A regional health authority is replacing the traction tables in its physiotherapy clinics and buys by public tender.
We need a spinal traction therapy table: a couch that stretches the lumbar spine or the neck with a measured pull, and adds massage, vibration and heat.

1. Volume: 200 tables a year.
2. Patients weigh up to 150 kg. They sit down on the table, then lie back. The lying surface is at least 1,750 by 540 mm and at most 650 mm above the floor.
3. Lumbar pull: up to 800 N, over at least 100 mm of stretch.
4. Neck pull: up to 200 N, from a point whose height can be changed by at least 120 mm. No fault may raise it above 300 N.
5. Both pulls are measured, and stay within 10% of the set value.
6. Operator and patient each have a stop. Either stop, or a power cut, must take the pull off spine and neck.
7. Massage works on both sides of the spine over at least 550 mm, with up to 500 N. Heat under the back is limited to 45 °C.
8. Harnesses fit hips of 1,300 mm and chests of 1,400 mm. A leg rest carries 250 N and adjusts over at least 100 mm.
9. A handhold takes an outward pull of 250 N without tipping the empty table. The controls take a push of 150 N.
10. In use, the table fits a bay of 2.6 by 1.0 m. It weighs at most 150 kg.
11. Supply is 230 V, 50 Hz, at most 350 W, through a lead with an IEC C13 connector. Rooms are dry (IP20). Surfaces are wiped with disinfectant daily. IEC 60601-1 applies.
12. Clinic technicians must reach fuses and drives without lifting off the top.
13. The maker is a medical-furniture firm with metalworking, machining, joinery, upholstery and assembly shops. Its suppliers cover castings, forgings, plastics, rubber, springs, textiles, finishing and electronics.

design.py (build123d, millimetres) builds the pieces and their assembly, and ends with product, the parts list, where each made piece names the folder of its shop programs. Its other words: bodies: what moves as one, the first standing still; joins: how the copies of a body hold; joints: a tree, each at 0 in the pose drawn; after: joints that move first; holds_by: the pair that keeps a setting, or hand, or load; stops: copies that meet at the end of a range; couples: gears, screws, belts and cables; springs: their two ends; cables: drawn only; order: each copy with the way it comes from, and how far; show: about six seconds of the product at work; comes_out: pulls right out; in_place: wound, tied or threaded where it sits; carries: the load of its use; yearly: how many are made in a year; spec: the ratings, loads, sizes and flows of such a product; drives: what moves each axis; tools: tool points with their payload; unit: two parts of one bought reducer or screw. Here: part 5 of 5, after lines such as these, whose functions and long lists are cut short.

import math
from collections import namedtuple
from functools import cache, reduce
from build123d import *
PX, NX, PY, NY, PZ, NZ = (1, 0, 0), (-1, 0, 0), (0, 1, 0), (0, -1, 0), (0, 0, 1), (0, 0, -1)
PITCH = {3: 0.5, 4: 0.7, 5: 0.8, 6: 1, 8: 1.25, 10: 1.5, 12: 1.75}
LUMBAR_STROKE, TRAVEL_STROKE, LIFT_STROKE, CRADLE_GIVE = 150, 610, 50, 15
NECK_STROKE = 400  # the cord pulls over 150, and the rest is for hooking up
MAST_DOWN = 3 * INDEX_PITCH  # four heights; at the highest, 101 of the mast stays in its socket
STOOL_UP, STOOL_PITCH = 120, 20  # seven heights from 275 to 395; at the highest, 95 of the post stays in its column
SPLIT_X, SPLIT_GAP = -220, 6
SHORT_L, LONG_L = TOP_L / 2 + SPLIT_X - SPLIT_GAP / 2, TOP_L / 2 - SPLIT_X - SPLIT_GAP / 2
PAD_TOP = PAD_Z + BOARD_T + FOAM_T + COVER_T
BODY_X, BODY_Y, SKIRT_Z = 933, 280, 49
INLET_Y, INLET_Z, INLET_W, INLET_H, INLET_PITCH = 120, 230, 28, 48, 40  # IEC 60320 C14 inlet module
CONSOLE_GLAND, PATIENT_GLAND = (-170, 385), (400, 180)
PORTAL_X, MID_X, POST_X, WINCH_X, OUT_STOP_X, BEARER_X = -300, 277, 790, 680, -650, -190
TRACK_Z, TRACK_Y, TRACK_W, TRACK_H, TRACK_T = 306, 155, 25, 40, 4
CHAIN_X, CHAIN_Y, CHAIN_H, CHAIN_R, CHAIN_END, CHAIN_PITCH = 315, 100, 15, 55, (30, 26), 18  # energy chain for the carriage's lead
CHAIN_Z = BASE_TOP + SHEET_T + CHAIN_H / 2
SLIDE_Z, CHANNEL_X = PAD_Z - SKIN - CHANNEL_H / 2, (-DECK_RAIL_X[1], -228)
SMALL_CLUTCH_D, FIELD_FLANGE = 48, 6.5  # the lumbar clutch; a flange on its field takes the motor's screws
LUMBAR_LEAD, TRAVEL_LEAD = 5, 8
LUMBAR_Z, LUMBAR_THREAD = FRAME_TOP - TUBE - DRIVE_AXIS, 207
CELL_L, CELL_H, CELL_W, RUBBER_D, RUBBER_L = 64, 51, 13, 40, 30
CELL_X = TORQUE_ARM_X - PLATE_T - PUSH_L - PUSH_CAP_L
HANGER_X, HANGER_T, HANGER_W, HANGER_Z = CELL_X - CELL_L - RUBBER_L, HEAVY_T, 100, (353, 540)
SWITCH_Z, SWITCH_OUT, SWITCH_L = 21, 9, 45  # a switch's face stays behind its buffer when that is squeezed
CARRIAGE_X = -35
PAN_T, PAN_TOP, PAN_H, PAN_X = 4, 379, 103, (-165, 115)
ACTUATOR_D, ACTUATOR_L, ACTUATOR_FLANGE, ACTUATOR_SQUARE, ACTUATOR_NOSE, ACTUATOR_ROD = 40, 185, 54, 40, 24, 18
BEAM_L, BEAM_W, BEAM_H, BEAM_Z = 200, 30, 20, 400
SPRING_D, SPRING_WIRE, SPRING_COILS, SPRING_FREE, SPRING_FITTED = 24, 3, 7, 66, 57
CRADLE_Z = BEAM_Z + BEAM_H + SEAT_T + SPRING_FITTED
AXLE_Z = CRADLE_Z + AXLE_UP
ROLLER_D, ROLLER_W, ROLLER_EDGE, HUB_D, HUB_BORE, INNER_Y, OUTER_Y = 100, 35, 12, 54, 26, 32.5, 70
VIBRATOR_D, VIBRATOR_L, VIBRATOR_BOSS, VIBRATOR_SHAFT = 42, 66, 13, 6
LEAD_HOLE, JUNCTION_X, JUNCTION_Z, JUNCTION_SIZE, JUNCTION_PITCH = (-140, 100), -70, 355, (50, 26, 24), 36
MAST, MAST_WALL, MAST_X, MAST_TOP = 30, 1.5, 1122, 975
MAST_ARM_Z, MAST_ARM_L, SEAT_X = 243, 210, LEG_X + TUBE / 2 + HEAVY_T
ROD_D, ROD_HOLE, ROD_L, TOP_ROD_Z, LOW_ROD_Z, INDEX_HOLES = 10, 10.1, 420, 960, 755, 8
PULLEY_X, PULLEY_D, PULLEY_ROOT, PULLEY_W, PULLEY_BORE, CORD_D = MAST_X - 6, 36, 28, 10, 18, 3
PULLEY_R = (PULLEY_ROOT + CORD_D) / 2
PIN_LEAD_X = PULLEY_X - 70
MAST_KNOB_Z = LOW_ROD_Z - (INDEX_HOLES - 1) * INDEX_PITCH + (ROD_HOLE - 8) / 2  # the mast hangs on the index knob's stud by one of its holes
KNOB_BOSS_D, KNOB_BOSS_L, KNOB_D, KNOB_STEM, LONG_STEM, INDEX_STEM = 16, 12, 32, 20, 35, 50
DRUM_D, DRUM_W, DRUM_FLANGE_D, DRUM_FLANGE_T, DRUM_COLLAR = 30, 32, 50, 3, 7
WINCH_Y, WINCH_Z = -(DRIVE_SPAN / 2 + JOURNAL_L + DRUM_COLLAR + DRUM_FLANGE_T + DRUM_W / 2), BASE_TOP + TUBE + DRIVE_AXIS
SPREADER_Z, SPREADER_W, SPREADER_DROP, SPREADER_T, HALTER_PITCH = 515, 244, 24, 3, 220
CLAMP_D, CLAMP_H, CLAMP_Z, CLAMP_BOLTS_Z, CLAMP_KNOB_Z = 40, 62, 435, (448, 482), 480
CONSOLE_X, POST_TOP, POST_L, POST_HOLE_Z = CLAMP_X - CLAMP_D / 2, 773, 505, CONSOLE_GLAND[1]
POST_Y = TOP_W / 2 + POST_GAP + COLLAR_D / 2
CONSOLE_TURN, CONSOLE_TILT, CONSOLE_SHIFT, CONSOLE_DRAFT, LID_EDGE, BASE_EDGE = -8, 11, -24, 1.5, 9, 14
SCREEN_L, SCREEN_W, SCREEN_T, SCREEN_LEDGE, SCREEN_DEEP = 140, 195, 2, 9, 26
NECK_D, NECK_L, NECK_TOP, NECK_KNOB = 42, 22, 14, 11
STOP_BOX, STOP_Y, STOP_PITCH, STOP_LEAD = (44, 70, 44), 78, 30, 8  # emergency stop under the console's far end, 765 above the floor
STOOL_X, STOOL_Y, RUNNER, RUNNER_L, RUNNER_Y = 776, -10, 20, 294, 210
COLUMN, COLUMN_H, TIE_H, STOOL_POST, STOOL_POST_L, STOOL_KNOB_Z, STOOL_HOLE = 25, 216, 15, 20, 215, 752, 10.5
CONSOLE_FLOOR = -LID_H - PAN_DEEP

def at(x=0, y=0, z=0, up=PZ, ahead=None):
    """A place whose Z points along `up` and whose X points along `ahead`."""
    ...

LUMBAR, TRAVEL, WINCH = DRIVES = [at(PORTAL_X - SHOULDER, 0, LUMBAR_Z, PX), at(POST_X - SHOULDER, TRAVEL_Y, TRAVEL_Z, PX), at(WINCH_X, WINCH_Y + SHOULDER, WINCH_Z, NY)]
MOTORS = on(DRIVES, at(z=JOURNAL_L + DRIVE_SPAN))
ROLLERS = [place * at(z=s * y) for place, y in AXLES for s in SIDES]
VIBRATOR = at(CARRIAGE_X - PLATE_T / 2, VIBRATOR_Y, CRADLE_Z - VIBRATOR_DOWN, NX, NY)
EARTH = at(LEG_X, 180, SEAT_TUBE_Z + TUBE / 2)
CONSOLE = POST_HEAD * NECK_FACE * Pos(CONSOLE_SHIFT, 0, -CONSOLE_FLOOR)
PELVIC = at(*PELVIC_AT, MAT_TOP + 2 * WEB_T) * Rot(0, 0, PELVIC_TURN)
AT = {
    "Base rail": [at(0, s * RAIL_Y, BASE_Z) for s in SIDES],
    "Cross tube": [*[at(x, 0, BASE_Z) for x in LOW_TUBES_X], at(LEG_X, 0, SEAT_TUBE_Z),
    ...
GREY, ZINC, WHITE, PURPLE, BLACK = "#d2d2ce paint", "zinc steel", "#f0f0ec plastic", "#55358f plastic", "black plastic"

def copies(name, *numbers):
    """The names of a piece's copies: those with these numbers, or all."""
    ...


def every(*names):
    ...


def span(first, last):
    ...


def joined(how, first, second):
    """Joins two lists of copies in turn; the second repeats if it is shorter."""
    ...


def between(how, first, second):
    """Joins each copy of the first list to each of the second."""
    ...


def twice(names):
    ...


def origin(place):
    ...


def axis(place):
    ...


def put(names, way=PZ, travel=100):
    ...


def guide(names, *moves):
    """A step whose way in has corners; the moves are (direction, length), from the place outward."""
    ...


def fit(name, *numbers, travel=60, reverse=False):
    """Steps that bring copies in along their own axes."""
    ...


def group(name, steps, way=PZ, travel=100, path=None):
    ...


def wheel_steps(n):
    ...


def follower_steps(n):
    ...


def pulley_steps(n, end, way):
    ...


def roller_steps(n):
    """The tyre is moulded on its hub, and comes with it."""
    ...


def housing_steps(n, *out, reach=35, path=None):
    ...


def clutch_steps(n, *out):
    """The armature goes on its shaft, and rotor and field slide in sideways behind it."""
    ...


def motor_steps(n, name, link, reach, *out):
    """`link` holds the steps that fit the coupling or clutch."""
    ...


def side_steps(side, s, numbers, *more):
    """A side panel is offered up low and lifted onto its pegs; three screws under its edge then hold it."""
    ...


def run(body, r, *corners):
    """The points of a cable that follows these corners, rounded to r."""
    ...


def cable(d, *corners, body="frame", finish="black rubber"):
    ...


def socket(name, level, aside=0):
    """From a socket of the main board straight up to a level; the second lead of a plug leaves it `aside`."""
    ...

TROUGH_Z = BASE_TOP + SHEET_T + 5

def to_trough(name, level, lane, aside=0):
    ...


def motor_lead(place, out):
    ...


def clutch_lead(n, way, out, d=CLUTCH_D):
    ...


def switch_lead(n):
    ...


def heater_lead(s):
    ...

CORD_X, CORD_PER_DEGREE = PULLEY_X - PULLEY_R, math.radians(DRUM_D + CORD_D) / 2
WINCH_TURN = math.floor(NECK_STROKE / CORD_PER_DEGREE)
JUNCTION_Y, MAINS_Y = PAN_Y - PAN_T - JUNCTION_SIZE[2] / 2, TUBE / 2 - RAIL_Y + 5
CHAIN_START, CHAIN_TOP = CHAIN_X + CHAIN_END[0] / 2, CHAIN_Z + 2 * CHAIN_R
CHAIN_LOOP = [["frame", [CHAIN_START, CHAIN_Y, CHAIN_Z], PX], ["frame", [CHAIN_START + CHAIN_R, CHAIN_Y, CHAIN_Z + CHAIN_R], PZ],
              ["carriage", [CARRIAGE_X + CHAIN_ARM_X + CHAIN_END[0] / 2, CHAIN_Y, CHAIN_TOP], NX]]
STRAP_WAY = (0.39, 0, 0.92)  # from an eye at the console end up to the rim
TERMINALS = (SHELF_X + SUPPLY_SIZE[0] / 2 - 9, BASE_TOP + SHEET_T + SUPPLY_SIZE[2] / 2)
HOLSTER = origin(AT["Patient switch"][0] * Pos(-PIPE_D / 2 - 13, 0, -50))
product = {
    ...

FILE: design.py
    "bodies": {
        "frame": every("Base rail"),
        "section": [*copies("Cross tube", 12, 13), "End tube-1", *[copy for name in ("Eye boss", "Rim support", "Belt eye", "Buckle", "Snap hook") for copy in copies(name, 1, 2)],
                    *copies("Lug", *span(1, 4)), *copies("T-nut", *span(1, 4)), *copies("Flange screw", *span(1, 6)), *copies("Pad washer", *span(1, 4)),
                    *every("Channel", "Apron", "Hanger", "Torque rod", "Lumbar nut", "Torque arm", "Push tube", "Push cap", "Cell stud", "Load cell", "Rubber spring", "Hanger nut", "Short tray",
                           "Short board", "Short foam", "Short cover", "Short mat", "Short pad bolt", "Pelvic belt", "Pelvic webbing", "End strap", "Side strap", "Tail strap")],
        **{body: [*every(shaft, f"{name} motor shaft"), f"Lock nut-{n}", *link, *copies("Coupling screw", 2 * n - 1, 2 * n), *copies("Shaft inner ring", *rings)]
           for n, body, name, shaft, link, rings in [(1, "lumbar screw", "Lumbar", "Lumbar screw", ["Lumbar armature-1", "Lumbar rotor-1"], (1, 2)),
                                                     (2, "travel screw", "Travel", "Travel screw", ["Coupling-1"], (3, 4, 7, 8)),
                                                     (3, "drum", "Winch", "Cord drum", ["Winch armature-1", "Winch rotor-1"], (5, 6))]},
        "carriage": [*every("Carriage pan", "Bulkhead", "Chain arm", "Linear bearing", "Bearing screw", "Lift actuator", "Actuator screw", "Travel nut", "Junction box", "Junction screw",
                            "Wheel spacer", "Wheel inner ring", "Shoulder screw", "Wheel nut"), *copies("Flange screw", *span(7, 12)), "Grommet-2", "Chain end-2", *copies("Chain screw", 3, 4)],
        "lift": every("Actuator rod", "Lift beam", "Beam screw", "Spring seat", "Cradle spring"),
        "cradle": every("Cradle", "Guide rod", "Short axle", "Long axle", "Axle screw", "E-clip", "Roller inner ring", "Vibrator bracket", "Bracket screw", "Vibrator motor", "Vibrator screw"),
        **{f"roller {n}": [f"Roller hub-{n}", f"Roller tyre-{n}", *copies("Roller outer ring", 2 * n - 1, 2 * n)] for n in span(1, 6)},
        **{f"track roller {n}": [f"Track roller-{n}"] for n in span(1, 4)},
        **{f"wheel {n}": [f"Wheel-{n}"] * (n <= 4) + [f"Wheel outer ring-{n}"] for n in span(1, 6)},
        "vibrator": every("Vibrator shaft", "Eccentric weight", "Weight screw"),
        "mast": [*every("Mast", "Cross rod", "Rod clip", "Head spacer"), "Pulley inner ring-1"],
        "head pulley": ["Head pulley-1", "Pulley outer ring-1"],
        "foot pulley": ["Foot pulley-1", "Pulley outer ring-2"],
        "halter": every("Spreader", "Halter hook", "Halter nut", "Halter", "Nape sling", "Halter eyelet", "Halter washer"),
        "mast knob": ["Index knob-1"],
        "mast clamp": ["Clamp knob-1"],
        "stool knob": ["Stool knob-1"],
        "stool top": every("Stool post", "Stool plate", "Stool screw", "Stool board", "Stool foam", "Stool cover"),
    },
    "joins": [
        # MIG fillets; the stainless rail and clamp are TIG-welded, the apron is spot-welded and the earth stud is drawn-arc welded.
        # The tracks are welded on a gauge bar; the seats of the travel screw and its nut are drilled afterwards, in jigs that rest on the tracks and the wheels' holes.
        # Guide rods, set screws, the wheels' nuts and every screw of drives, carriage and vibrator go in with medium thread locker
        *between("weld", copies("Cross tube", *span(1, 5)), every("Base rail")), *between("weld", ["Cross tube-6"], copies("Leg", 5, 6)),
        *joined("weld", every("Leg", "Upright", "Track post", "Foot boss"), every("Base rail")),
        *between("weld", ["Cross tube-7"], every("Upright")), *between("weld", ["Cross tube-8"], every("Track post")),
        *between("weld", copies("Cross tube", 9, 10), every("Slide rail")), *between("weld", ["Cross tube-11", "End tube-2"], every("Deck rail")),
        *joined("weld", [*copies("Leg", 1, 2), *every("Upright", "Deck rail", "Wheel plate")], every("Slide rail")),
        *joined("weld", [*copies("Leg", *span(3, 6)), *copies("Lug", *span(5, 10))], every("Deck rail")),
        *between("weld", every("Track"), copies("Cross tube", 7, 8)),
        *between("weld", every("End arm"), copies("Cross tube", 1, 2)), ["Arm flange-1", "Mast arm-1", "weld"], ["Drive bracket-3", "Winch riser-1", "weld"],
        *between("weld", every("Cable trough"), copies("Cross tube", 3, 4)), *between("weld", every("Drive gusset", "Drive tie"), ["Drive bracket-1"]),
        *joined("weld", copies("Drive bracket", 1, 2) + every("Winch riser", "Steady plate", "Stop bracket", "Earth stud", "Arm seat"), copies("Cross tube", 10, 8, 4, 7, 10, 9, 7, 8, 10, 9, 6, 6)),
        *joined("weld", every("Short boss", "Long boss"), ["Leg-1", "Leg-1", "Upright-2", "Slide rail-2", "Leg-4", "Leg-4"]), *between("weld", every("Drum guard"), ["Cross tube-4"]),
        *joined("weld", every("Eye boss"), twice(every("End tube"))), *joined("weld", every("Rim support"), every("Eye boss")), *between("weld", every("Apron"), ["End tube-1", *every("Channel")]),
        ["Mast socket-1", "Mast arm-1", "weld"], *between("weld", every("Mast boss"), every("Mast socket")), ["Stool boss-1", "Stool column-1", "weld"],
        *between("weld", ["End tube-1", *copies("Cross tube", 12, 13)], every("Channel")), *joined("weld", copies("Lug", *span(1, 4)), every("Channel")),
        *between("weld", ["Cross tube-12", "Torque rod-1"], every("Hanger")), *between("weld", every("Torque arm", "Push cap"), every("Push tube")),
        *between("weld", every("Bulkhead", "Chain arm"), every("Carriage pan")), ["Clamp sleeve-1", "Clamp plate-1", "weld"], *between("weld", every("Rail spacer"), every("Handrail")),
        *joined("weld", every("Stool tie"), every("Stool runner")), *between("weld", every("Stool tie"), every("Stool column")), ["Stool post-1", "Stool plate-1", "weld"],
        *joined("press", every("Wheel"), every("Wheel outer ring")), *joined("press", every("Roller outer ring"), twice(every("Roller hub"))),
        *joined("press", every("Head pulley", "Foot pulley"), every("Pulley outer ring")),
        *between("glue", every("Hatch nut"), every("Rear panel")), *joined("glue", every("Hatch liner"), every("Hatch")),
        ["Halter-1", "Nape sling-1", "sew"], *joined("crimp", every("Halter eyelet"), every("Halter washer")), *joined("linked", every("Halter eyelet"), every("Halter hook")),
        *joined("overmould", every("Roller tyre"), every("Roller hub")), *between("press", every("Spring seat"), every("Lift beam")),
        *between("press", every("Standoff"), every("Shelf")), *joined("press", every("Panel peg"), every("High bracket")),  # self-clinching
        ["Mains connector-1", "Mains inlet-1", "press"],  # held by the grip of its contacts
        *between("press", copies("T-nut", *span(1, 4)), every("Short board")), *between("press", copies("T-nut", *span(5, 10)), every("Long board")),
        *joined("press", every("Pipe cap"), ["Handrail-1", "Handrail-1", "Console post-1"]), *joined("press", every("End arm cap", "Mast arm cap"), every("End arm", "Mast arm")), *joined("press", every("Runner cap"), twice(every("Stool runner"))),
        *joined("clamp", every("Rod clip"), twice(every("Cross rod"))), ["Patient switch-1", "Handrail-1", "snap"],
        ["Rail sleeve-1", "Handrail-1", "press"],  # the spiral grips by its own spring
        *[[copy, f"{side} panel-1", "glue"] for side, numbers in (("Front", (1, 2, 3)), ("Rear", (4, 5, 6))) for name in ("Low bracket", "High bracket") for copy in copies(name, *numbers)],
        # the foams are glued to their boards; the covers are turned under the boards and stapled
        *[[f"{pad} {layer}-1", f"{pad} board-1", "glue"] for pad in ("Short", "Long", "Stool") for layer in ("foam", "cover")],
        *[[f"{pad} mat-1", f"{pad} cover-1", "sew"] for pad in ("Short", "Long")], ["Wear sheet-1", "Long board-1", "glue"], *between("glue", every("Heater"), every("Wear sheet")),
        ["Touch panel-1", "Console lid-1", "glue"],  # by its gasket tape
        ["Neck plate-1", "Console base-1", "glue"], ["Cushion cover-1", "Cushion bottom-1", "sew"],
        *between("sew", every("Pelvic webbing", "End strap"), every("Pelvic belt")), *joined("sew", every("Side strap", "Tail strap"), copies("Pelvic webbing", 2, 1)),
        *between("sew", every("Chest belt", "Chest strap"), every("Chest webbing")), *joined("sew", every("Loop strap"), copies("Chest webbing", 2, 1, 1, 1)),
        *joined("clamp", every("Buckle", "Snap hook"), every("Pelvic webbing", "Chest webbing", "End strap", "Chest strap")),
        ["Tail strap-1", "Short mat-1", "rests"], *between("rests", every("Chest strap", "Cushion bottom"), every("Long mat")),
        *between("rests", every("Stool runner"), every("Long cover")),
    ],
    "joints": [
        # The belts are hooked up with the section 30 out, and traction works from there, so the split keeps a finger's room.
        # It closes further only with the belts slack and a key held down; the load cell then feels a pinch alone, and stops it at 50 N
        {"name": "lumbar pull", "type": "slide", "on": "frame", "moves": "section", "at": [HANGER_X, 0, SLIDE_Z], "axis": NX, "range": [0, LUMBAR_STROKE]},
        {"name": "roller travel", "type": "slide", "on": "frame", "moves": "carriage", "at": [CARRIAGE_X, 0, TRACK_Z + TRACK_T], "axis": PX, "range": [0, TRAVEL_STROKE]},
        {"name": "roller lift", "type": "slide", "on": "carriage", "moves": "lift", "at": [CARRIAGE_X, 0, PAN_TOP], "axis": PZ, "range": [0, LIFT_STROKE]},
        {"name": "cradle give", "type": "slide", "on": "lift", "moves": "cradle", "at": [CARRIAGE_X, 0, CRADLE_Z], "axis": PZ, "range": [-CRADLE_GIVE, 0]},
        {"name": "vibration", "type": "hinge", "on": "cradle", "moves": "vibrator", "at": origin(VIBRATOR), "axis": PX},
        {"name": "mast height", "type": "slide", "on": "frame", "moves": "mast", "at": [MAST_X, 0, MAST_KNOB_Z], "axis": PZ, "range": [-MAST_DOWN, 0], "comes_out": True,
         "holds_by": ["Clamp knob-1", "Mast-1"], "after": {"mast knob": 25 * 360, "mast clamp": 360, "neck winch": -(MAST_DOWN + 50) / CORD_PER_DEGREE}},
        {"name": "neck pull", "type": "cord", "on": "mast", "moves": "halter", "at": [CORD_X, 0, TOP_ROD_Z], "axis": NZ, "range": [-NECK_STROKE, 0]},
        {"name": "stool height", "type": "slide", "on": "frame", "moves": "stool top", "at": [STOOL_X, STOOL_Y, STOOL_KNOB_Z], "axis": PZ, "range": [0, STOOL_UP], "comes_out": True,
         "holds_by": ["Stool knob-1", "Stool post-1"], "after": {"stool knob": 16 * 360}},
        *[{"name": body, "type": "screw", "pitch": PITCH[8], "on": "frame", "moves": body, "at": origin(place), "axis": axis(place), "range": [0, 360 * stem / PITCH[8]], "comes_out": True}
          for body, place, stem in (("mast knob", AT["Index knob"][0], INDEX_STEM), ("mast clamp", AT["Clamp knob"][0], KNOB_STEM), ("stool knob", AT["Stool knob"][0], LONG_STEM))],
        *[{"name": body, "type": "hinge", "on": "frame", "moves": body, "at": origin(place), "axis": axis(place)} for body, place in zip(("lumbar screw", "travel screw"), DRIVES)],
        # the winch works by force, not by place: it winds in until the load pin reads the set pull, and stops paying out when that falls to nothing
        {"name": "neck winch", "type": "hinge", "on": "frame", "moves": "drum", "at": origin(WINCH), "axis": PY, "range": [-WINCH_TURN, 0]},
        *[{"name": f"roller {n}", "type": "hinge", "on": "cradle", "moves": f"roller {n}", "at": origin(place), "axis": PY} for n, place in enumerate(ROLLERS, 1)],
        *[{"name": f"track roller {n}", "type": "hinge", "on": "frame", "moves": f"track roller {n}", "at": origin(place), "axis": PY} for n, place in enumerate(AT["Track roller"], 1)],
        *[{"name": f"wheel {n}", "type": "hinge", "on": "carriage", "moves": f"wheel {n}", "at": origin(place), "axis": PY} for n, place in enumerate(AT["Wheel outer ring"], 1)],
        {"name": "head pulley", "type": "hinge", "on": "mast", "moves": "head pulley", "at": [PULLEY_X, 0, TOP_ROD_Z], "axis": PY},
        {"name": "foot pulley", "type": "hinge", "on": "frame", "moves": "foot pulley", "at": [PULLEY_X, 0, MAST_ARM_Z], "axis": PY},
    ],
    "stops": [
        {"joint": "lumbar pull", "at": 0, "between": ["Torque arm-1", "Buffer-1"]}, {"joint": "lumbar pull", "at": LUMBAR_STROKE, "between": ["Torque arm-1", "Buffer-2"]},
        {"joint": "roller travel", "at": 0, "between": ["Bulkhead-1", "Buffer-3"]}, {"joint": "roller travel", "at": TRAVEL_STROKE, "between": ["Bulkhead-2", "Buffer-4"]},
        {"joint": "cradle give", "at": 0, "between": ["Guide rod-1", "Spring seat-1"]}, {"joint": "cradle give", "at": -CRADLE_GIVE, "between": ["Cradle-1", "Spring seat-1"]},
        {"joint": "mast height", "at": -MAST_DOWN, "between": ["Mast-1", "Mast arm-1"]}, {"joint": "stool height", "at": 0, "between": ["Stool plate-1", "Stool column-1"]},
    ],
    "couples": [
        {"follows": "lumbar screw", "drive": "lumbar pull", "ratio": 360 / LUMBAR_LEAD, "between": ["Lumbar screw-1", "Lumbar nut-1"], "unit": True},
        {"follows": "travel screw", "drive": "roller travel", "ratio": -360 / TRAVEL_LEAD, "between": ["Travel screw-1", "Travel nut-1"], "unit": True},
        {"follows": "neck pull", "drive": "neck winch", "ratio": CORD_PER_DEGREE, "drum": "Cord drum-1"},
        # the wheels only carry; the weight on them makes them roll
        *[{"follows": f"track roller {n}", "drive": "lumbar pull", "between": [f"Track roller-{n}", f"Channel-{2 - n % 2}"], "friction": True} for n in span(1, 4)],
        *[{"follows": f"wheel {n}", "drive": "roller travel", "between": [f"Wheel-{n}", f"Track-{2 - n % 2}"], "friction": True} for n in span(1, 4)],
    ],
    "springs": [{"copy": f"Cradle spring-{n}", "from": ["lift", origin(place)], "to": ["cradle", origin(place * Pos(0, 0, SPRING_FITTED))]} for n, place in enumerate(AT["Cradle spring"], 1)],
    "drives": [
        # 900 N on the 16x5 ball screw (efficiency 0.9) takes 0.8 N m, which the motor gives through 20 x 0.55 at its bridge's limit of 1.64 A; the load cell sets the pull.
        # The clutch slips at 1 N m, or 1130 N, whatever the controller does. Its air gap is set to 0.15 with a feeler gauge, while the screw is pushed toward the motor
        {"joint": "lumbar pull", "by": ["Lumbar motor-1", "Lumbar motor shaft-1"], "rated": 800, "peak": 900, "speed": 12.5},
        # 0.19 N m x 13 x 0.6 turns the Tr16x8 screw (efficiency 0.52) with 600 N
        {"joint": "roller travel", "by": ["Travel motor-1", "Travel motor shaft-1"], "rated": 300, "peak": 600, "speed": 30},
        {"joint": "roller lift", "by": ["Lift actuator-1", "Actuator rod-1"], "rated": 600, "peak": 750, "speed": 5},
        # 4 N m on the 33 pitch circle of the drum gives 240 N at 10 mm a second; the load pin sets the pull, to 200 N, and the clutch slips at 240 N whatever the controller does.
        # When the clutch opens, the drum runs free.
        {"joint": "neck winch", "by": ["Winch motor-1", "Winch motor shaft-1"], "rated": 4, "peak": 4, "speed": 36},
        {"joint": "vibration", "by": ["Vibrator motor-1", "Vibrator shaft-1"], "rated": 0.09, "peak": 0.25, "speed": 18000},
    ],
    "tools": [
        {"on": "Cradle-1", "at": [CARRIAGE_X, 0, AXLE_Z + ROLLER_D / 2], "payload_kg": 50},
        {"on": "Short cover-1", "at": [SPLIT_X - SHORT_L / 2, 0, PAD_TOP], "payload_kg": 75},
        {"on": "Spreader-1", "at": [CORD_X, 0, SPREADER_Z - SPREADER_DROP], "payload_kg": 20},
    ],
    # Rails: mains 230 V 2 A from the inlet to the supply; 24 V 14.5 A from the supply to the main board; 24 V switched by relays K1 and K2 in series, for every
    # motor, clutch and heater; 5 V 1 A from converter U1 for the controller and the sensors.
    # Stops: both relays' coils run through the emergency stop (in the console's lead) and the patient switch. Either of them, watchdog U10 or a power cut drops
    # the relays and clears latch U11; the motors stop, and the two clutches open and take the pull off spine and neck. Only a new start command sets the latch.
    # K1 charges the bridges' capacitors through a resistor, and K2 closes 2 s later. U2 reads the loop and the switched rail, and so finds a welded contact.
    # Fuses: two in the inlet, F1 (15 A) for the board, F2 (1.1 A) for logic and console, F3 (2 A) for the vibrator, F4 and F5 (1.5 A) for the heaters, F6 (1.1 A) for the clutches.
    # Lumbar, travel and winch motors: DRV8871 bridges U3 (1.64 A), U4 (3.5 A) and U5 (0.78 A), with their Hall encoders on the same leads.
    # Lumbar and winch clutches (switch Q4, 0.3 A each): a lead each from their motors' plugs.
    # Lift actuator (bridge U6, 2.4 A) with its potentiometer, and vibrator (switch Q2): the lead in the energy chain to the carriage's terminal box.
    # Heaters (switch Q3) with their thermistors: one lead each. Load cell and load pin: HX711 amplifiers U7, U8.
    # End switches: inputs of controller U2, a pair on each plug. Touch panel: 24 V and RS-485 (U9) through the post.
    # No two plugs are alike, but for the heaters'. The mains lead runs alone along the front base rail.
    # The frame is earthed at its stud; rail, post and mast arm are bolted to masked faces of it.
    "cables": [
        {"d": CORD_D, "finish": "dark grey plastic", "through": [
            ["frame", [WINCH_X, 0, WINCH_Z + (DRUM_D + CORD_D) / 2], PX], ["frame", [PULLEY_X, 0, MAST_ARM_Z - PULLEY_R], PX], ["frame", [PULLEY_X + PULLEY_R, 0, MAST_ARM_Z], PZ],
            ["mast", [PULLEY_X + PULLEY_R, 0, TOP_ROD_Z], PZ], ["mast", [PULLEY_X, 0, TOP_ROD_Z + PULLEY_R], NX], ["mast", [CORD_X, 0, TOP_ROD_Z], NZ], ["halter", [CORD_X, 0, SPREADER_Z + 8], NZ]]},
        cable(7, origin(AT["Mains connector"][0] * Pos(0, 0, 58)), (1010, INLET_Y, INLET_Z - 11), (1010, 170, 18), origin(AT["Mains plug"][0])),
        cable(7, (BODY_X - 45, INLET_Y, INLET_Z), (840, INLET_Y, INLET_Z), (840, INLET_Y, TROUGH_Z), (840, MAINS_Y, TROUGH_Z), (-340, MAINS_Y, TROUGH_Z), (-420, MAINS_Y, 180),
              (TERMINALS[0], -125, 180), (TERMINALS[0], -125, TERMINALS[1])),
        cable(3, (BODY_X - 45, INLET_Y + 8, INLET_Z - 15), (860, INLET_Y + 8, INLET_Z - 15), origin(EARTH * Pos(-50, 0, 1.5)), origin(EARTH * Pos(-5, 0, 1.5)), finish="#7a9a20 plastic"),
        cable(7, *socket("supply", 260), (TERMINALS[0], -85, 260), (TERMINALS[0], -85, TERMINALS[1])),
        cable(7, *socket("lumbar", 245), (*motor_lead(MOTORS[0], 27)[0][:2], 245), *motor_lead(MOTORS[0], 27)),
        cable(7, *to_trough("travel", 215, 77), (690, 77, TROUGH_Z), (760, 77, 205), (*motor_lead(MOTORS[1], 32)[0][:2], 205), *motor_lead(MOTORS[1], 32)),
        cable(7, *to_trough("winch", 203, 53), (360, 53, TROUGH_Z), (430, 53, 165), (460, -60, 175), *motor_lead(MOTORS[2], 47)),
        cable(3, *socket("lumbar", 255, -6), (*clutch_lead(1, NY, 48, SMALL_CLUTCH_D)[0][:2], 255), *clutch_lead(1, NY, 48, SMALL_CLUTCH_D)),
        cable(3, *to_trough("winch", 196, 46, -6), (400, 46, TROUGH_Z), (470, 46, 165), *clutch_lead(2, NX, 60)),
        {"d": CHAIN_H, "finish": BLACK, "through": CHAIN_LOOP},
        {"d": 8, "finish": "black rubber", "through": [
            *run("frame", 27, *to_trough("carriage", 190, CHAIN_Y), (CHAIN_START - 60, CHAIN_Y, CHAIN_Z)), *CHAIN_LOOP,
            *run("carriage", 27, (CARRIAGE_X, CHAIN_Y, CHAIN_TOP), (CARRIAGE_X + JUNCTION_X, CHAIN_Y, CHAIN_TOP), (CARRIAGE_X + JUNCTION_X, JUNCTION_Y, JUNCTION_Z - JUNCTION_SIZE[1] / 2))]},
        cable(5, (CARRIAGE_X + JUNCTION_X + JUNCTION_SIZE[0] / 2, JUNCTION_Y, JUNCTION_Z), (CARRIAGE_X, JUNCTION_Y - 8, JUNCTION_Z), (CARRIAGE_X, JUNCTION_Y - 8, 300), (CARRIAGE_X, ACTUATOR_D / 2, 300), body="carriage"),
        {"d": 3, "finish": "black rubber", "through": [
            *run("carriage", 10, (CARRIAGE_X + JUNCTION_X - JUNCTION_SIZE[0] / 2, JUNCTION_Y - 5, JUNCTION_Z), (CARRIAGE_X + LEAD_HOLE[0], LEAD_HOLE[1], JUNCTION_Z), (CARRIAGE_X + LEAD_HOLE[0], LEAD_HOLE[1], PAN_TOP + 10)),
            ["lift", [CARRIAGE_X + LEAD_HOLE[0], 30, BEAM_Z + BEAM_H], NY], *run("cradle", 10, *[origin(VIBRATOR * Pos(0, 0, VIBRATOR_L + reach)) for reach in (30, 0)])]},
        cable(3, *to_trough("heater 1", 178, 135), (580, 135, TROUGH_Z), (640, 135, 170), (715, 185, 170), (715, 185, 470), *heater_lead(1)),
        cable(3, *to_trough("heater 2", 170, 143), (570, 143, TROUGH_Z), (630, 143, 176), (725, 193, 176), (725, 193, 460), (725, -84, 460), *heater_lead(-1)),
        {"d": 4, "finish": "grey plastic", "through": [
            *run("frame", 14, *socket("cell", 230), (-680, 30, 230), (-697, 24, 255)),
            *run("section", 14, (CELL_X - CELL_L / 2, 24, LUMBAR_Z - 90), (CELL_X - CELL_L / 2, 24, LUMBAR_Z - 18), (CELL_X - CELL_L / 2, CELL_W / 2, LUMBAR_Z - 18))]},
        cable(4, *to_trough("pin", 195, 61), (650, 61, TROUGH_Z), (700, 61, 158), (810, 10, MAST_ARM_Z),
              (PIN_LEAD_X, 10, MAST_ARM_Z), (PIN_LEAD_X, 38, MAST_ARM_Z), (PULLEY_X - 9, 38, MAST_ARM_Z), finish="grey plastic"),
        cable(4, *socket("lumbar ends", 228, 4), (*switch_lead(1)[0][:2], 228), *switch_lead(1), finish="grey plastic"),
        cable(4, *socket("lumbar ends", 200, -4), (*switch_lead(2)[0][:2], 200), *switch_lead(2), finish="grey plastic"),
        cable(4, *socket("travel ends", 222, -4), (switch_lead(3)[0][0], -45, 222), (switch_lead(3)[0][0], -45, TRACK_Z + SWITCH_Z), *switch_lead(3), finish="grey plastic"),
        cable(4, *to_trough("travel ends", 209, 68, 4), (735, 68, TROUGH_Z), (735, 68, 250), (switch_lead(4)[0][0], -45, 250), (switch_lead(4)[0][0], -45, TRACK_Z + SWITCH_Z), *switch_lead(4), finish="grey plastic"),
        cable(3, *[origin(CONSOLE * Pos(-CONSOLE_SHIFT, y, z)) for y, z in ((0, -SCREEN_DEEP - 4), (STOP_Y, -SCREEN_DEEP - 4), (STOP_Y, CONSOLE_FLOOR))]),
        cable(5, *socket("console", 235), (-860, CONSOLE_GLAND[0], 235), (-860, *CONSOLE_GLAND), (-974, *CONSOLE_GLAND), (-974, -POST_Y, POST_HOLE_Z), (CONSOLE_X - 7, -POST_Y, POST_HOLE_Z),
              (CONSOLE_X - 7, -POST_Y, CLAMP_Z), (CONSOLE_X, -POST_Y, POST_TOP - 60), (CONSOLE_X, -POST_Y, POST_TOP + NECK_TOP - CONSOLE_FLOOR - SCREEN_DEEP), finish="grey plastic"),
        # 1500 of the patient switch's lead lies outside, so that it reaches either hand
        cable(4, *to_trough("patient", 164, 155), (310, 155, TROUGH_Z), (PATIENT_GLAND[0], 155, PATIENT_GLAND[1]), (PATIENT_GLAND[0], 335, PATIENT_GLAND[1]), (PATIENT_GLAND[0], 335, 2), (800, 335, 2),
              (800, HOLSTER[1], 2), (*HOLSTER[:2], 2), HOLSTER, finish="grey plastic"),
    ],
    "order": [
        # the frame is welded in a jig, from the floor up
        put(["Base rail-1"]), put(copies("Cross tube", *span(1, 5)), PY, 500), put(["Base rail-2"], PY), *fit("Foot boss"),
        put(every("End arm", "Cable trough", "Winch riser", "Drum guard")), put(["Drive bracket-3"]),
        put(every("Leg", "Upright", "Track post")), put(copies("Cross tube", 6, 7, 8), PZ, 400), put(every("Arm seat"), PX), put(every("Earth stud"), PZ, 300),
        put([*every("Track", "Steady plate"), "Drive bracket-2", *copies("Stop bracket", 3, 4)], PZ, 300),
        put(every("Slide rail")), put(copies("Cross tube", 9, 10)),
        *group("lumbar bracket", [put(["Drive bracket-1"]), put(every("Drive gusset"), NZ), put(every("Drive tie"), NZ)], path=[[0, 0, -10], [-150, 0, 0], [0, -500, 0]]),
        guide(copies("Stop bracket", 1, 2, 5, 6), (NZ, 10), (NX, 150), (NY, 500)),
        put(every("Deck rail", "Wheel plate")), put(["Cross tube-11", "End tube-2", *copies("Lug", *span(5, 10))]), *fit("Short boss"), *fit("Long boss"),
        *fit("Eye boss", 3, 4, travel=120), *fit("Rim support", 3, 4), put(["Chain end-1"]), *fit("Chain screw", 1, 2),
        *fit("Buffer", travel=30), *fit("End switch", travel=30), *fit("Switch nut", travel=40),
        *housing_steps(3, (NX, 150), (PZ, 500), reach=80, path=[[-150, 0, 0], [0, 0, 500]]), guide(every("Cord drum"), (PY, 80), (PZ, 40), (NX, 150), (PZ, 500)),
        *motor_steps(3, "Winch", clutch_steps(2, (NX, 150), (PY, 20), (PZ, 500)), 150), *fit("Coupling screw", 5, 6),
        *housing_steps(1),
        *group("lumbar screw", [
            put(every("Torque arm")), put(every("Push tube"), NX), put(every("Push cap"), NX), put(every("Lumbar nut", "Lumbar screw"), PX, 250), *fit("Flange screw", *span(1, 6)),
            put(every("Cell stud"), NX), put(every("Load cell"), NX), put(every("Rubber spring"), NX),
        ], path=[[-80, 0, 0], [0, 0, -130], [0, -500, 0]]),
        *motor_steps(1, "Lumbar", clutch_steps(1, (NY, 100), (PX, 150), (NY, 400)), 90, (NZ, 20), (NY, 500)),
        guide(copies("Coupling screw", 1, 2), (NY, 150), (NX, 60), (NY, 300)),
        # the roller carriage is built on the bench
        *group("carriage", [
            put(every("Carriage pan")), put(every("Bulkhead", "Chain arm"), NZ, 120), put(["Chain end-2"], NY), *fit("Chain screw", 3, 4), put(every("Linear bearing")), *fit("Bearing screw"),
            put(every("Lift actuator", "Actuator rod"), NZ, 160), *fit("Actuator screw"), put(every("Junction box"), NZ, 120), *fit("Junction screw"), *fit("Grommet", 2),
            put(every("Travel nut"), NX), *fit("Flange screw", *span(7, 12)),
            put(every("Lift beam")), *fit("Beam screw"), put(every("Spring seat")), put(every("Cradle spring")), put(every("Guide rod"), NZ, 260),
            *group("cradle", [
                put(every("Cradle")), put(every("Vibrator bracket"), NZ), *fit("Bracket screw"), put(every("Vibrator motor", "Vibrator shaft"), NX), *fit("Vibrator screw"),
                put(every("Eccentric weight"), PX), *fit("Weight screw"),
            ], PZ, 150),
            put(every("Short axle", "Long axle"), PY, 200), *fit("Axle screw"), put(copies("E-clip", 2, 3, 6, 7)),
            *[step for n in span(1, 4) for step in roller_steps(n)], put(copies("E-clip", 1, 4, 5, 8, 10, 11)), *roller_steps(5), *roller_steps(6), put(copies("E-clip", 9, 12)),
            *[step for n in span(1, 4) for step in wheel_steps(n)],
        ], path=[[100, 0, 0], [0, 0, 500]]),
        *wheel_steps(5), *wheel_steps(6),
        # each lead screw is wound through its nut, and each grommet is squeezed into its hole
        *housing_steps(2, (PZ, 400)), put(every("Travel screw"), NX, 1900), *housing_steps(4), *motor_steps(2, "Travel", [put(every("Coupling"), PX)], 220, (PZ, 400)),
        guide(every("Motor nut"), (NX, 20), (PZ, 400)), *fit("Coupling screw", 3, 4),
        *[step for n in span(1, 4) for step in follower_steps(n)],
        put(every("Guard")), *fit("Guard screw"),
        *group("slide", [
            put(["Channel-1"]), put(["End tube-1", *copies("Cross tube", 12, 13)], PY, 500), put(["Channel-2"], PY), put(copies("Lug", *span(1, 4))), *fit("Eye boss", 1, 2, travel=120),
            *fit("Rim support", 1, 2), put(every("Apron", "Hanger"), NZ), put(every("Torque rod"), NX, 320),
        ], NX, 1000),
        *fit("Hanger nut"), *fit("Side screw"), *fit("Side nut"),
        # electrics
        *group("shelf", [
            put(every("Shelf")), put(every("Standoff"), NZ, 30), put(every("Power supply")), *fit("Supply screw"), put(every("Main board")), *fit("Board screw"),
        ], path=[[0, 0, 5], [0, -600, 0]]),
        *fit("Shelf screw"), put(every("Earth lug"), PZ, 20), put(every("Earth washer"), PZ, 20), *fit("Earth nut", travel=20),
        # the top is bolted down while the frame's sides are open; the frame stands on trestles until its feet go in
        put(every("Deck")), put(every("Short tray", "Long tray")),
        *group("short pad", [put(every("Short board")), put(copies("T-nut", *span(1, 4))), put(every("Short foam")), put(every("Short cover")), put(every("Short mat"))]),
        *group("long pad", [
            put(every("Long board")), put(copies("T-nut", *span(5, 10))), put(every("Long foam")), put(every("Heater")), put(every("Wear sheet")), put(every("Long cover")), put(every("Long mat")),
        ]),
        *fit("Pad washer", travel=120), *fit("Short pad bolt", travel=120), *fit("Long pad bolt", travel=120),
        # cabinet
        *side_steps("Front", -1, (1, 2, 3)), *side_steps("Rear", 1, (4, 5, 6), *fit("Gland", 2), *fit("Gland nut", 2), *fit("Hatch nut")), *fit("Panel screw"),
        *group("foot end", [put(every("Foot panel")), *fit("Gland", 1), *fit("Gland nut", 1)], NX, 300),
        *group("head end", [put(every("Head panel")), *fit("Mains inlet"), *fit("Inlet screw"), *fit("Inlet nut")], PX, 200),
        *fit("End screw"), *fit("Belt eye"),
        *group("hatches", [put(every("Hatch")), put(every("Hatch liner"), NY)], PY), *fit("Hatch screw"),
        put(every("Floor panel"), NZ), *fit("Floor screw"), put(every("Foot nut"), NZ), put(every("Foot"), NZ),
        # rail, console and mast
        *group("rail", [put(every("Handrail")), *fit("Rail spacer", reverse=True), {"put": every("Rail sleeve"), "in_place": "wound"}, put(every("Patient switch"), PY, 40)], PY),
        *fit("Rail bolt", travel=100),
        *group("clamp", [put(every("Clamp plate")), put(every("Clamp sleeve"), NX)], NX), *fit("Clamp bolt"), put(every("Console post"), PZ, 340), *fit("Clamp knob", 2),
        put(every("Post collar"), PZ, 300), *fit("Collar screw"), *fit("Grommet", 1, travel=12), *fit("Pipe cap"),
        *group("console", [
            put(every("Console neck")), *fit("Console base"), *fit("Neck plate"), *fit("Neck screw"), put(every("Stop box", "Stop button"), NZ), *fit("Stop screw"),
            *fit("Console lid"), *fit("Console screw"), *fit("Touch panel"),
        ]),
        guide(every("Console knob"), (axis(AT["Console knob"][0]), 12), (NZ, 60)),
        *group("mast bracket", [
            put(every("Arm flange")), put(every("Mast arm"), PX), put(every("Mast socket")), *fit("Mast boss"),
            *pulley_steps(2, "Foot", PX), *fit("Load pin", travel=80), *fit("Keeper bolt", travel=80), *fit("Keeper nut"), *fit("Arm grommet"), *fit("Mast arm cap"),
        ], PX),
        *fit("Arm bolt"), *fit("End arm cap"),
        *group("mast", [put(every("Mast")), *pulley_steps(1, "Head", PZ), *fit("Cross rod", travel=260), *fit("Rod clip", travel=220)], PZ, 200),
        *fit("Index knob"), *fit("Clamp knob", 1),
        *group("spreader", [put(every("Spreader")), *fit("Halter hook"), *fit("Halter nut")], path=[[-30, 0, 0], [0, 0, 900]]),
        *group("halter", [put(every("Nape sling")), put(every("Halter"), NX), put(every("Halter eyelet"), PX), put(every("Halter washer"), NX)], path=[[0, 0, 6], [-40, 0, 0], [0, 0, 900]]),
        *fit("Mains connector"), put(every("Mains plug"), PY),
        # accessories; the webbing is sewn on while the belts lie flat
        *group("pelvic harness", [
            put(every("Pelvic belt")), {"put": every("Pelvic webbing"), "in_place": "wound"}, put(every("Side strap", "Tail strap"), NZ), put(every("End strap")),
            put(copies("Buckle", 1, 2), axis(PELVIC * at(up=NX)), 80), put(copies("Snap hook", 1, 2), NZ, 30),
        ], PZ, 200),
        *group("chest harness", [
            put(every("Chest belt")), {"put": every("Chest webbing"), "in_place": "wound"}, put(every("Chest strap", "Loop strap"), NZ), put(copies("Buckle", 3, 4), NY, 80),
            put(copies("Snap hook", 3, 4), NZ, 160),
        ]),
        *group("cushion", [put(every("Cushion bottom")), put(every("Cushion foam")), put(every("Cushion cover"))]),
        *group("stool", [
            put(every("Stool column")), put(["Stool tie-1"], NY), put(["Stool tie-2"], PY), put(["Stool runner-1"], NY), put(["Stool runner-2"], PY), *fit("Stool boss"), *fit("Runner cap"),
            *group("stool top", [put(every("Stool plate")), put(every("Stool post"), NZ), put(every("Stool board")), *fit("Stool screw"), put(every("Stool foam")), put(every("Stool cover"))], PZ, 200),
            *fit("Stool knob"),
        ]),
    ],
    "show": [
        {"move": {"lumbar pull": LUMBAR_STROKE, "neck winch": -WINCH_TURN}, "seconds": 1.5},
        {"move": {"roller lift": LIFT_STROKE, "vibration": 1080}, "seconds": 1},
        {"move": {"roller travel": TRAVEL_STROKE, "neck winch": -2 * WINCH_TURN / 3, "vibration": 3600}, "seconds": 2},
        {"move": {"lumbar pull": 0, "roller travel": 0, "roller lift": 0, "neck winch": 0}, "seconds": 1.5},
    ],
    "carries": [{"on": ["Short mat-1", "Long mat-1"], "newtons": 1500}],
    "spec": {
        "grams": 115000,
        "volts": 230, "watts": 350, "ip": 20, "hot": {copy: 45 for copy in every("Heater")},
        # each anchor strap takes half of the 900 N, turns over the rim, and pulls its eye up and inward; the neck cord leaves the head pulley toward the patient
        "loads": [{"on": "Belt eye-1", "newtons": 450, "way": STRAP_WAY}, {"on": "Belt eye-3", "newtons": 450, "way": (-STRAP_WAY[0], *STRAP_WAY[1:])},
                  {"on": "Rim support-1", "newtons": 500, "way": (0.55, 0, -0.83)}, {"on": "Rim support-3", "newtons": 500, "way": (-0.55, 0, -0.83)},
                  {"on": "Head pulley-1", "newtons": 400, "way": NZ}, {"on": "Head pulley-1", "newtons": 400, "way": (-0.57, 0, -0.82)},
                  {"on": "Stool cover-1", "newtons": 250, "way": NZ}, {"on": "Handrail-1", "newtons": 250, "way": NY}],
    },
}
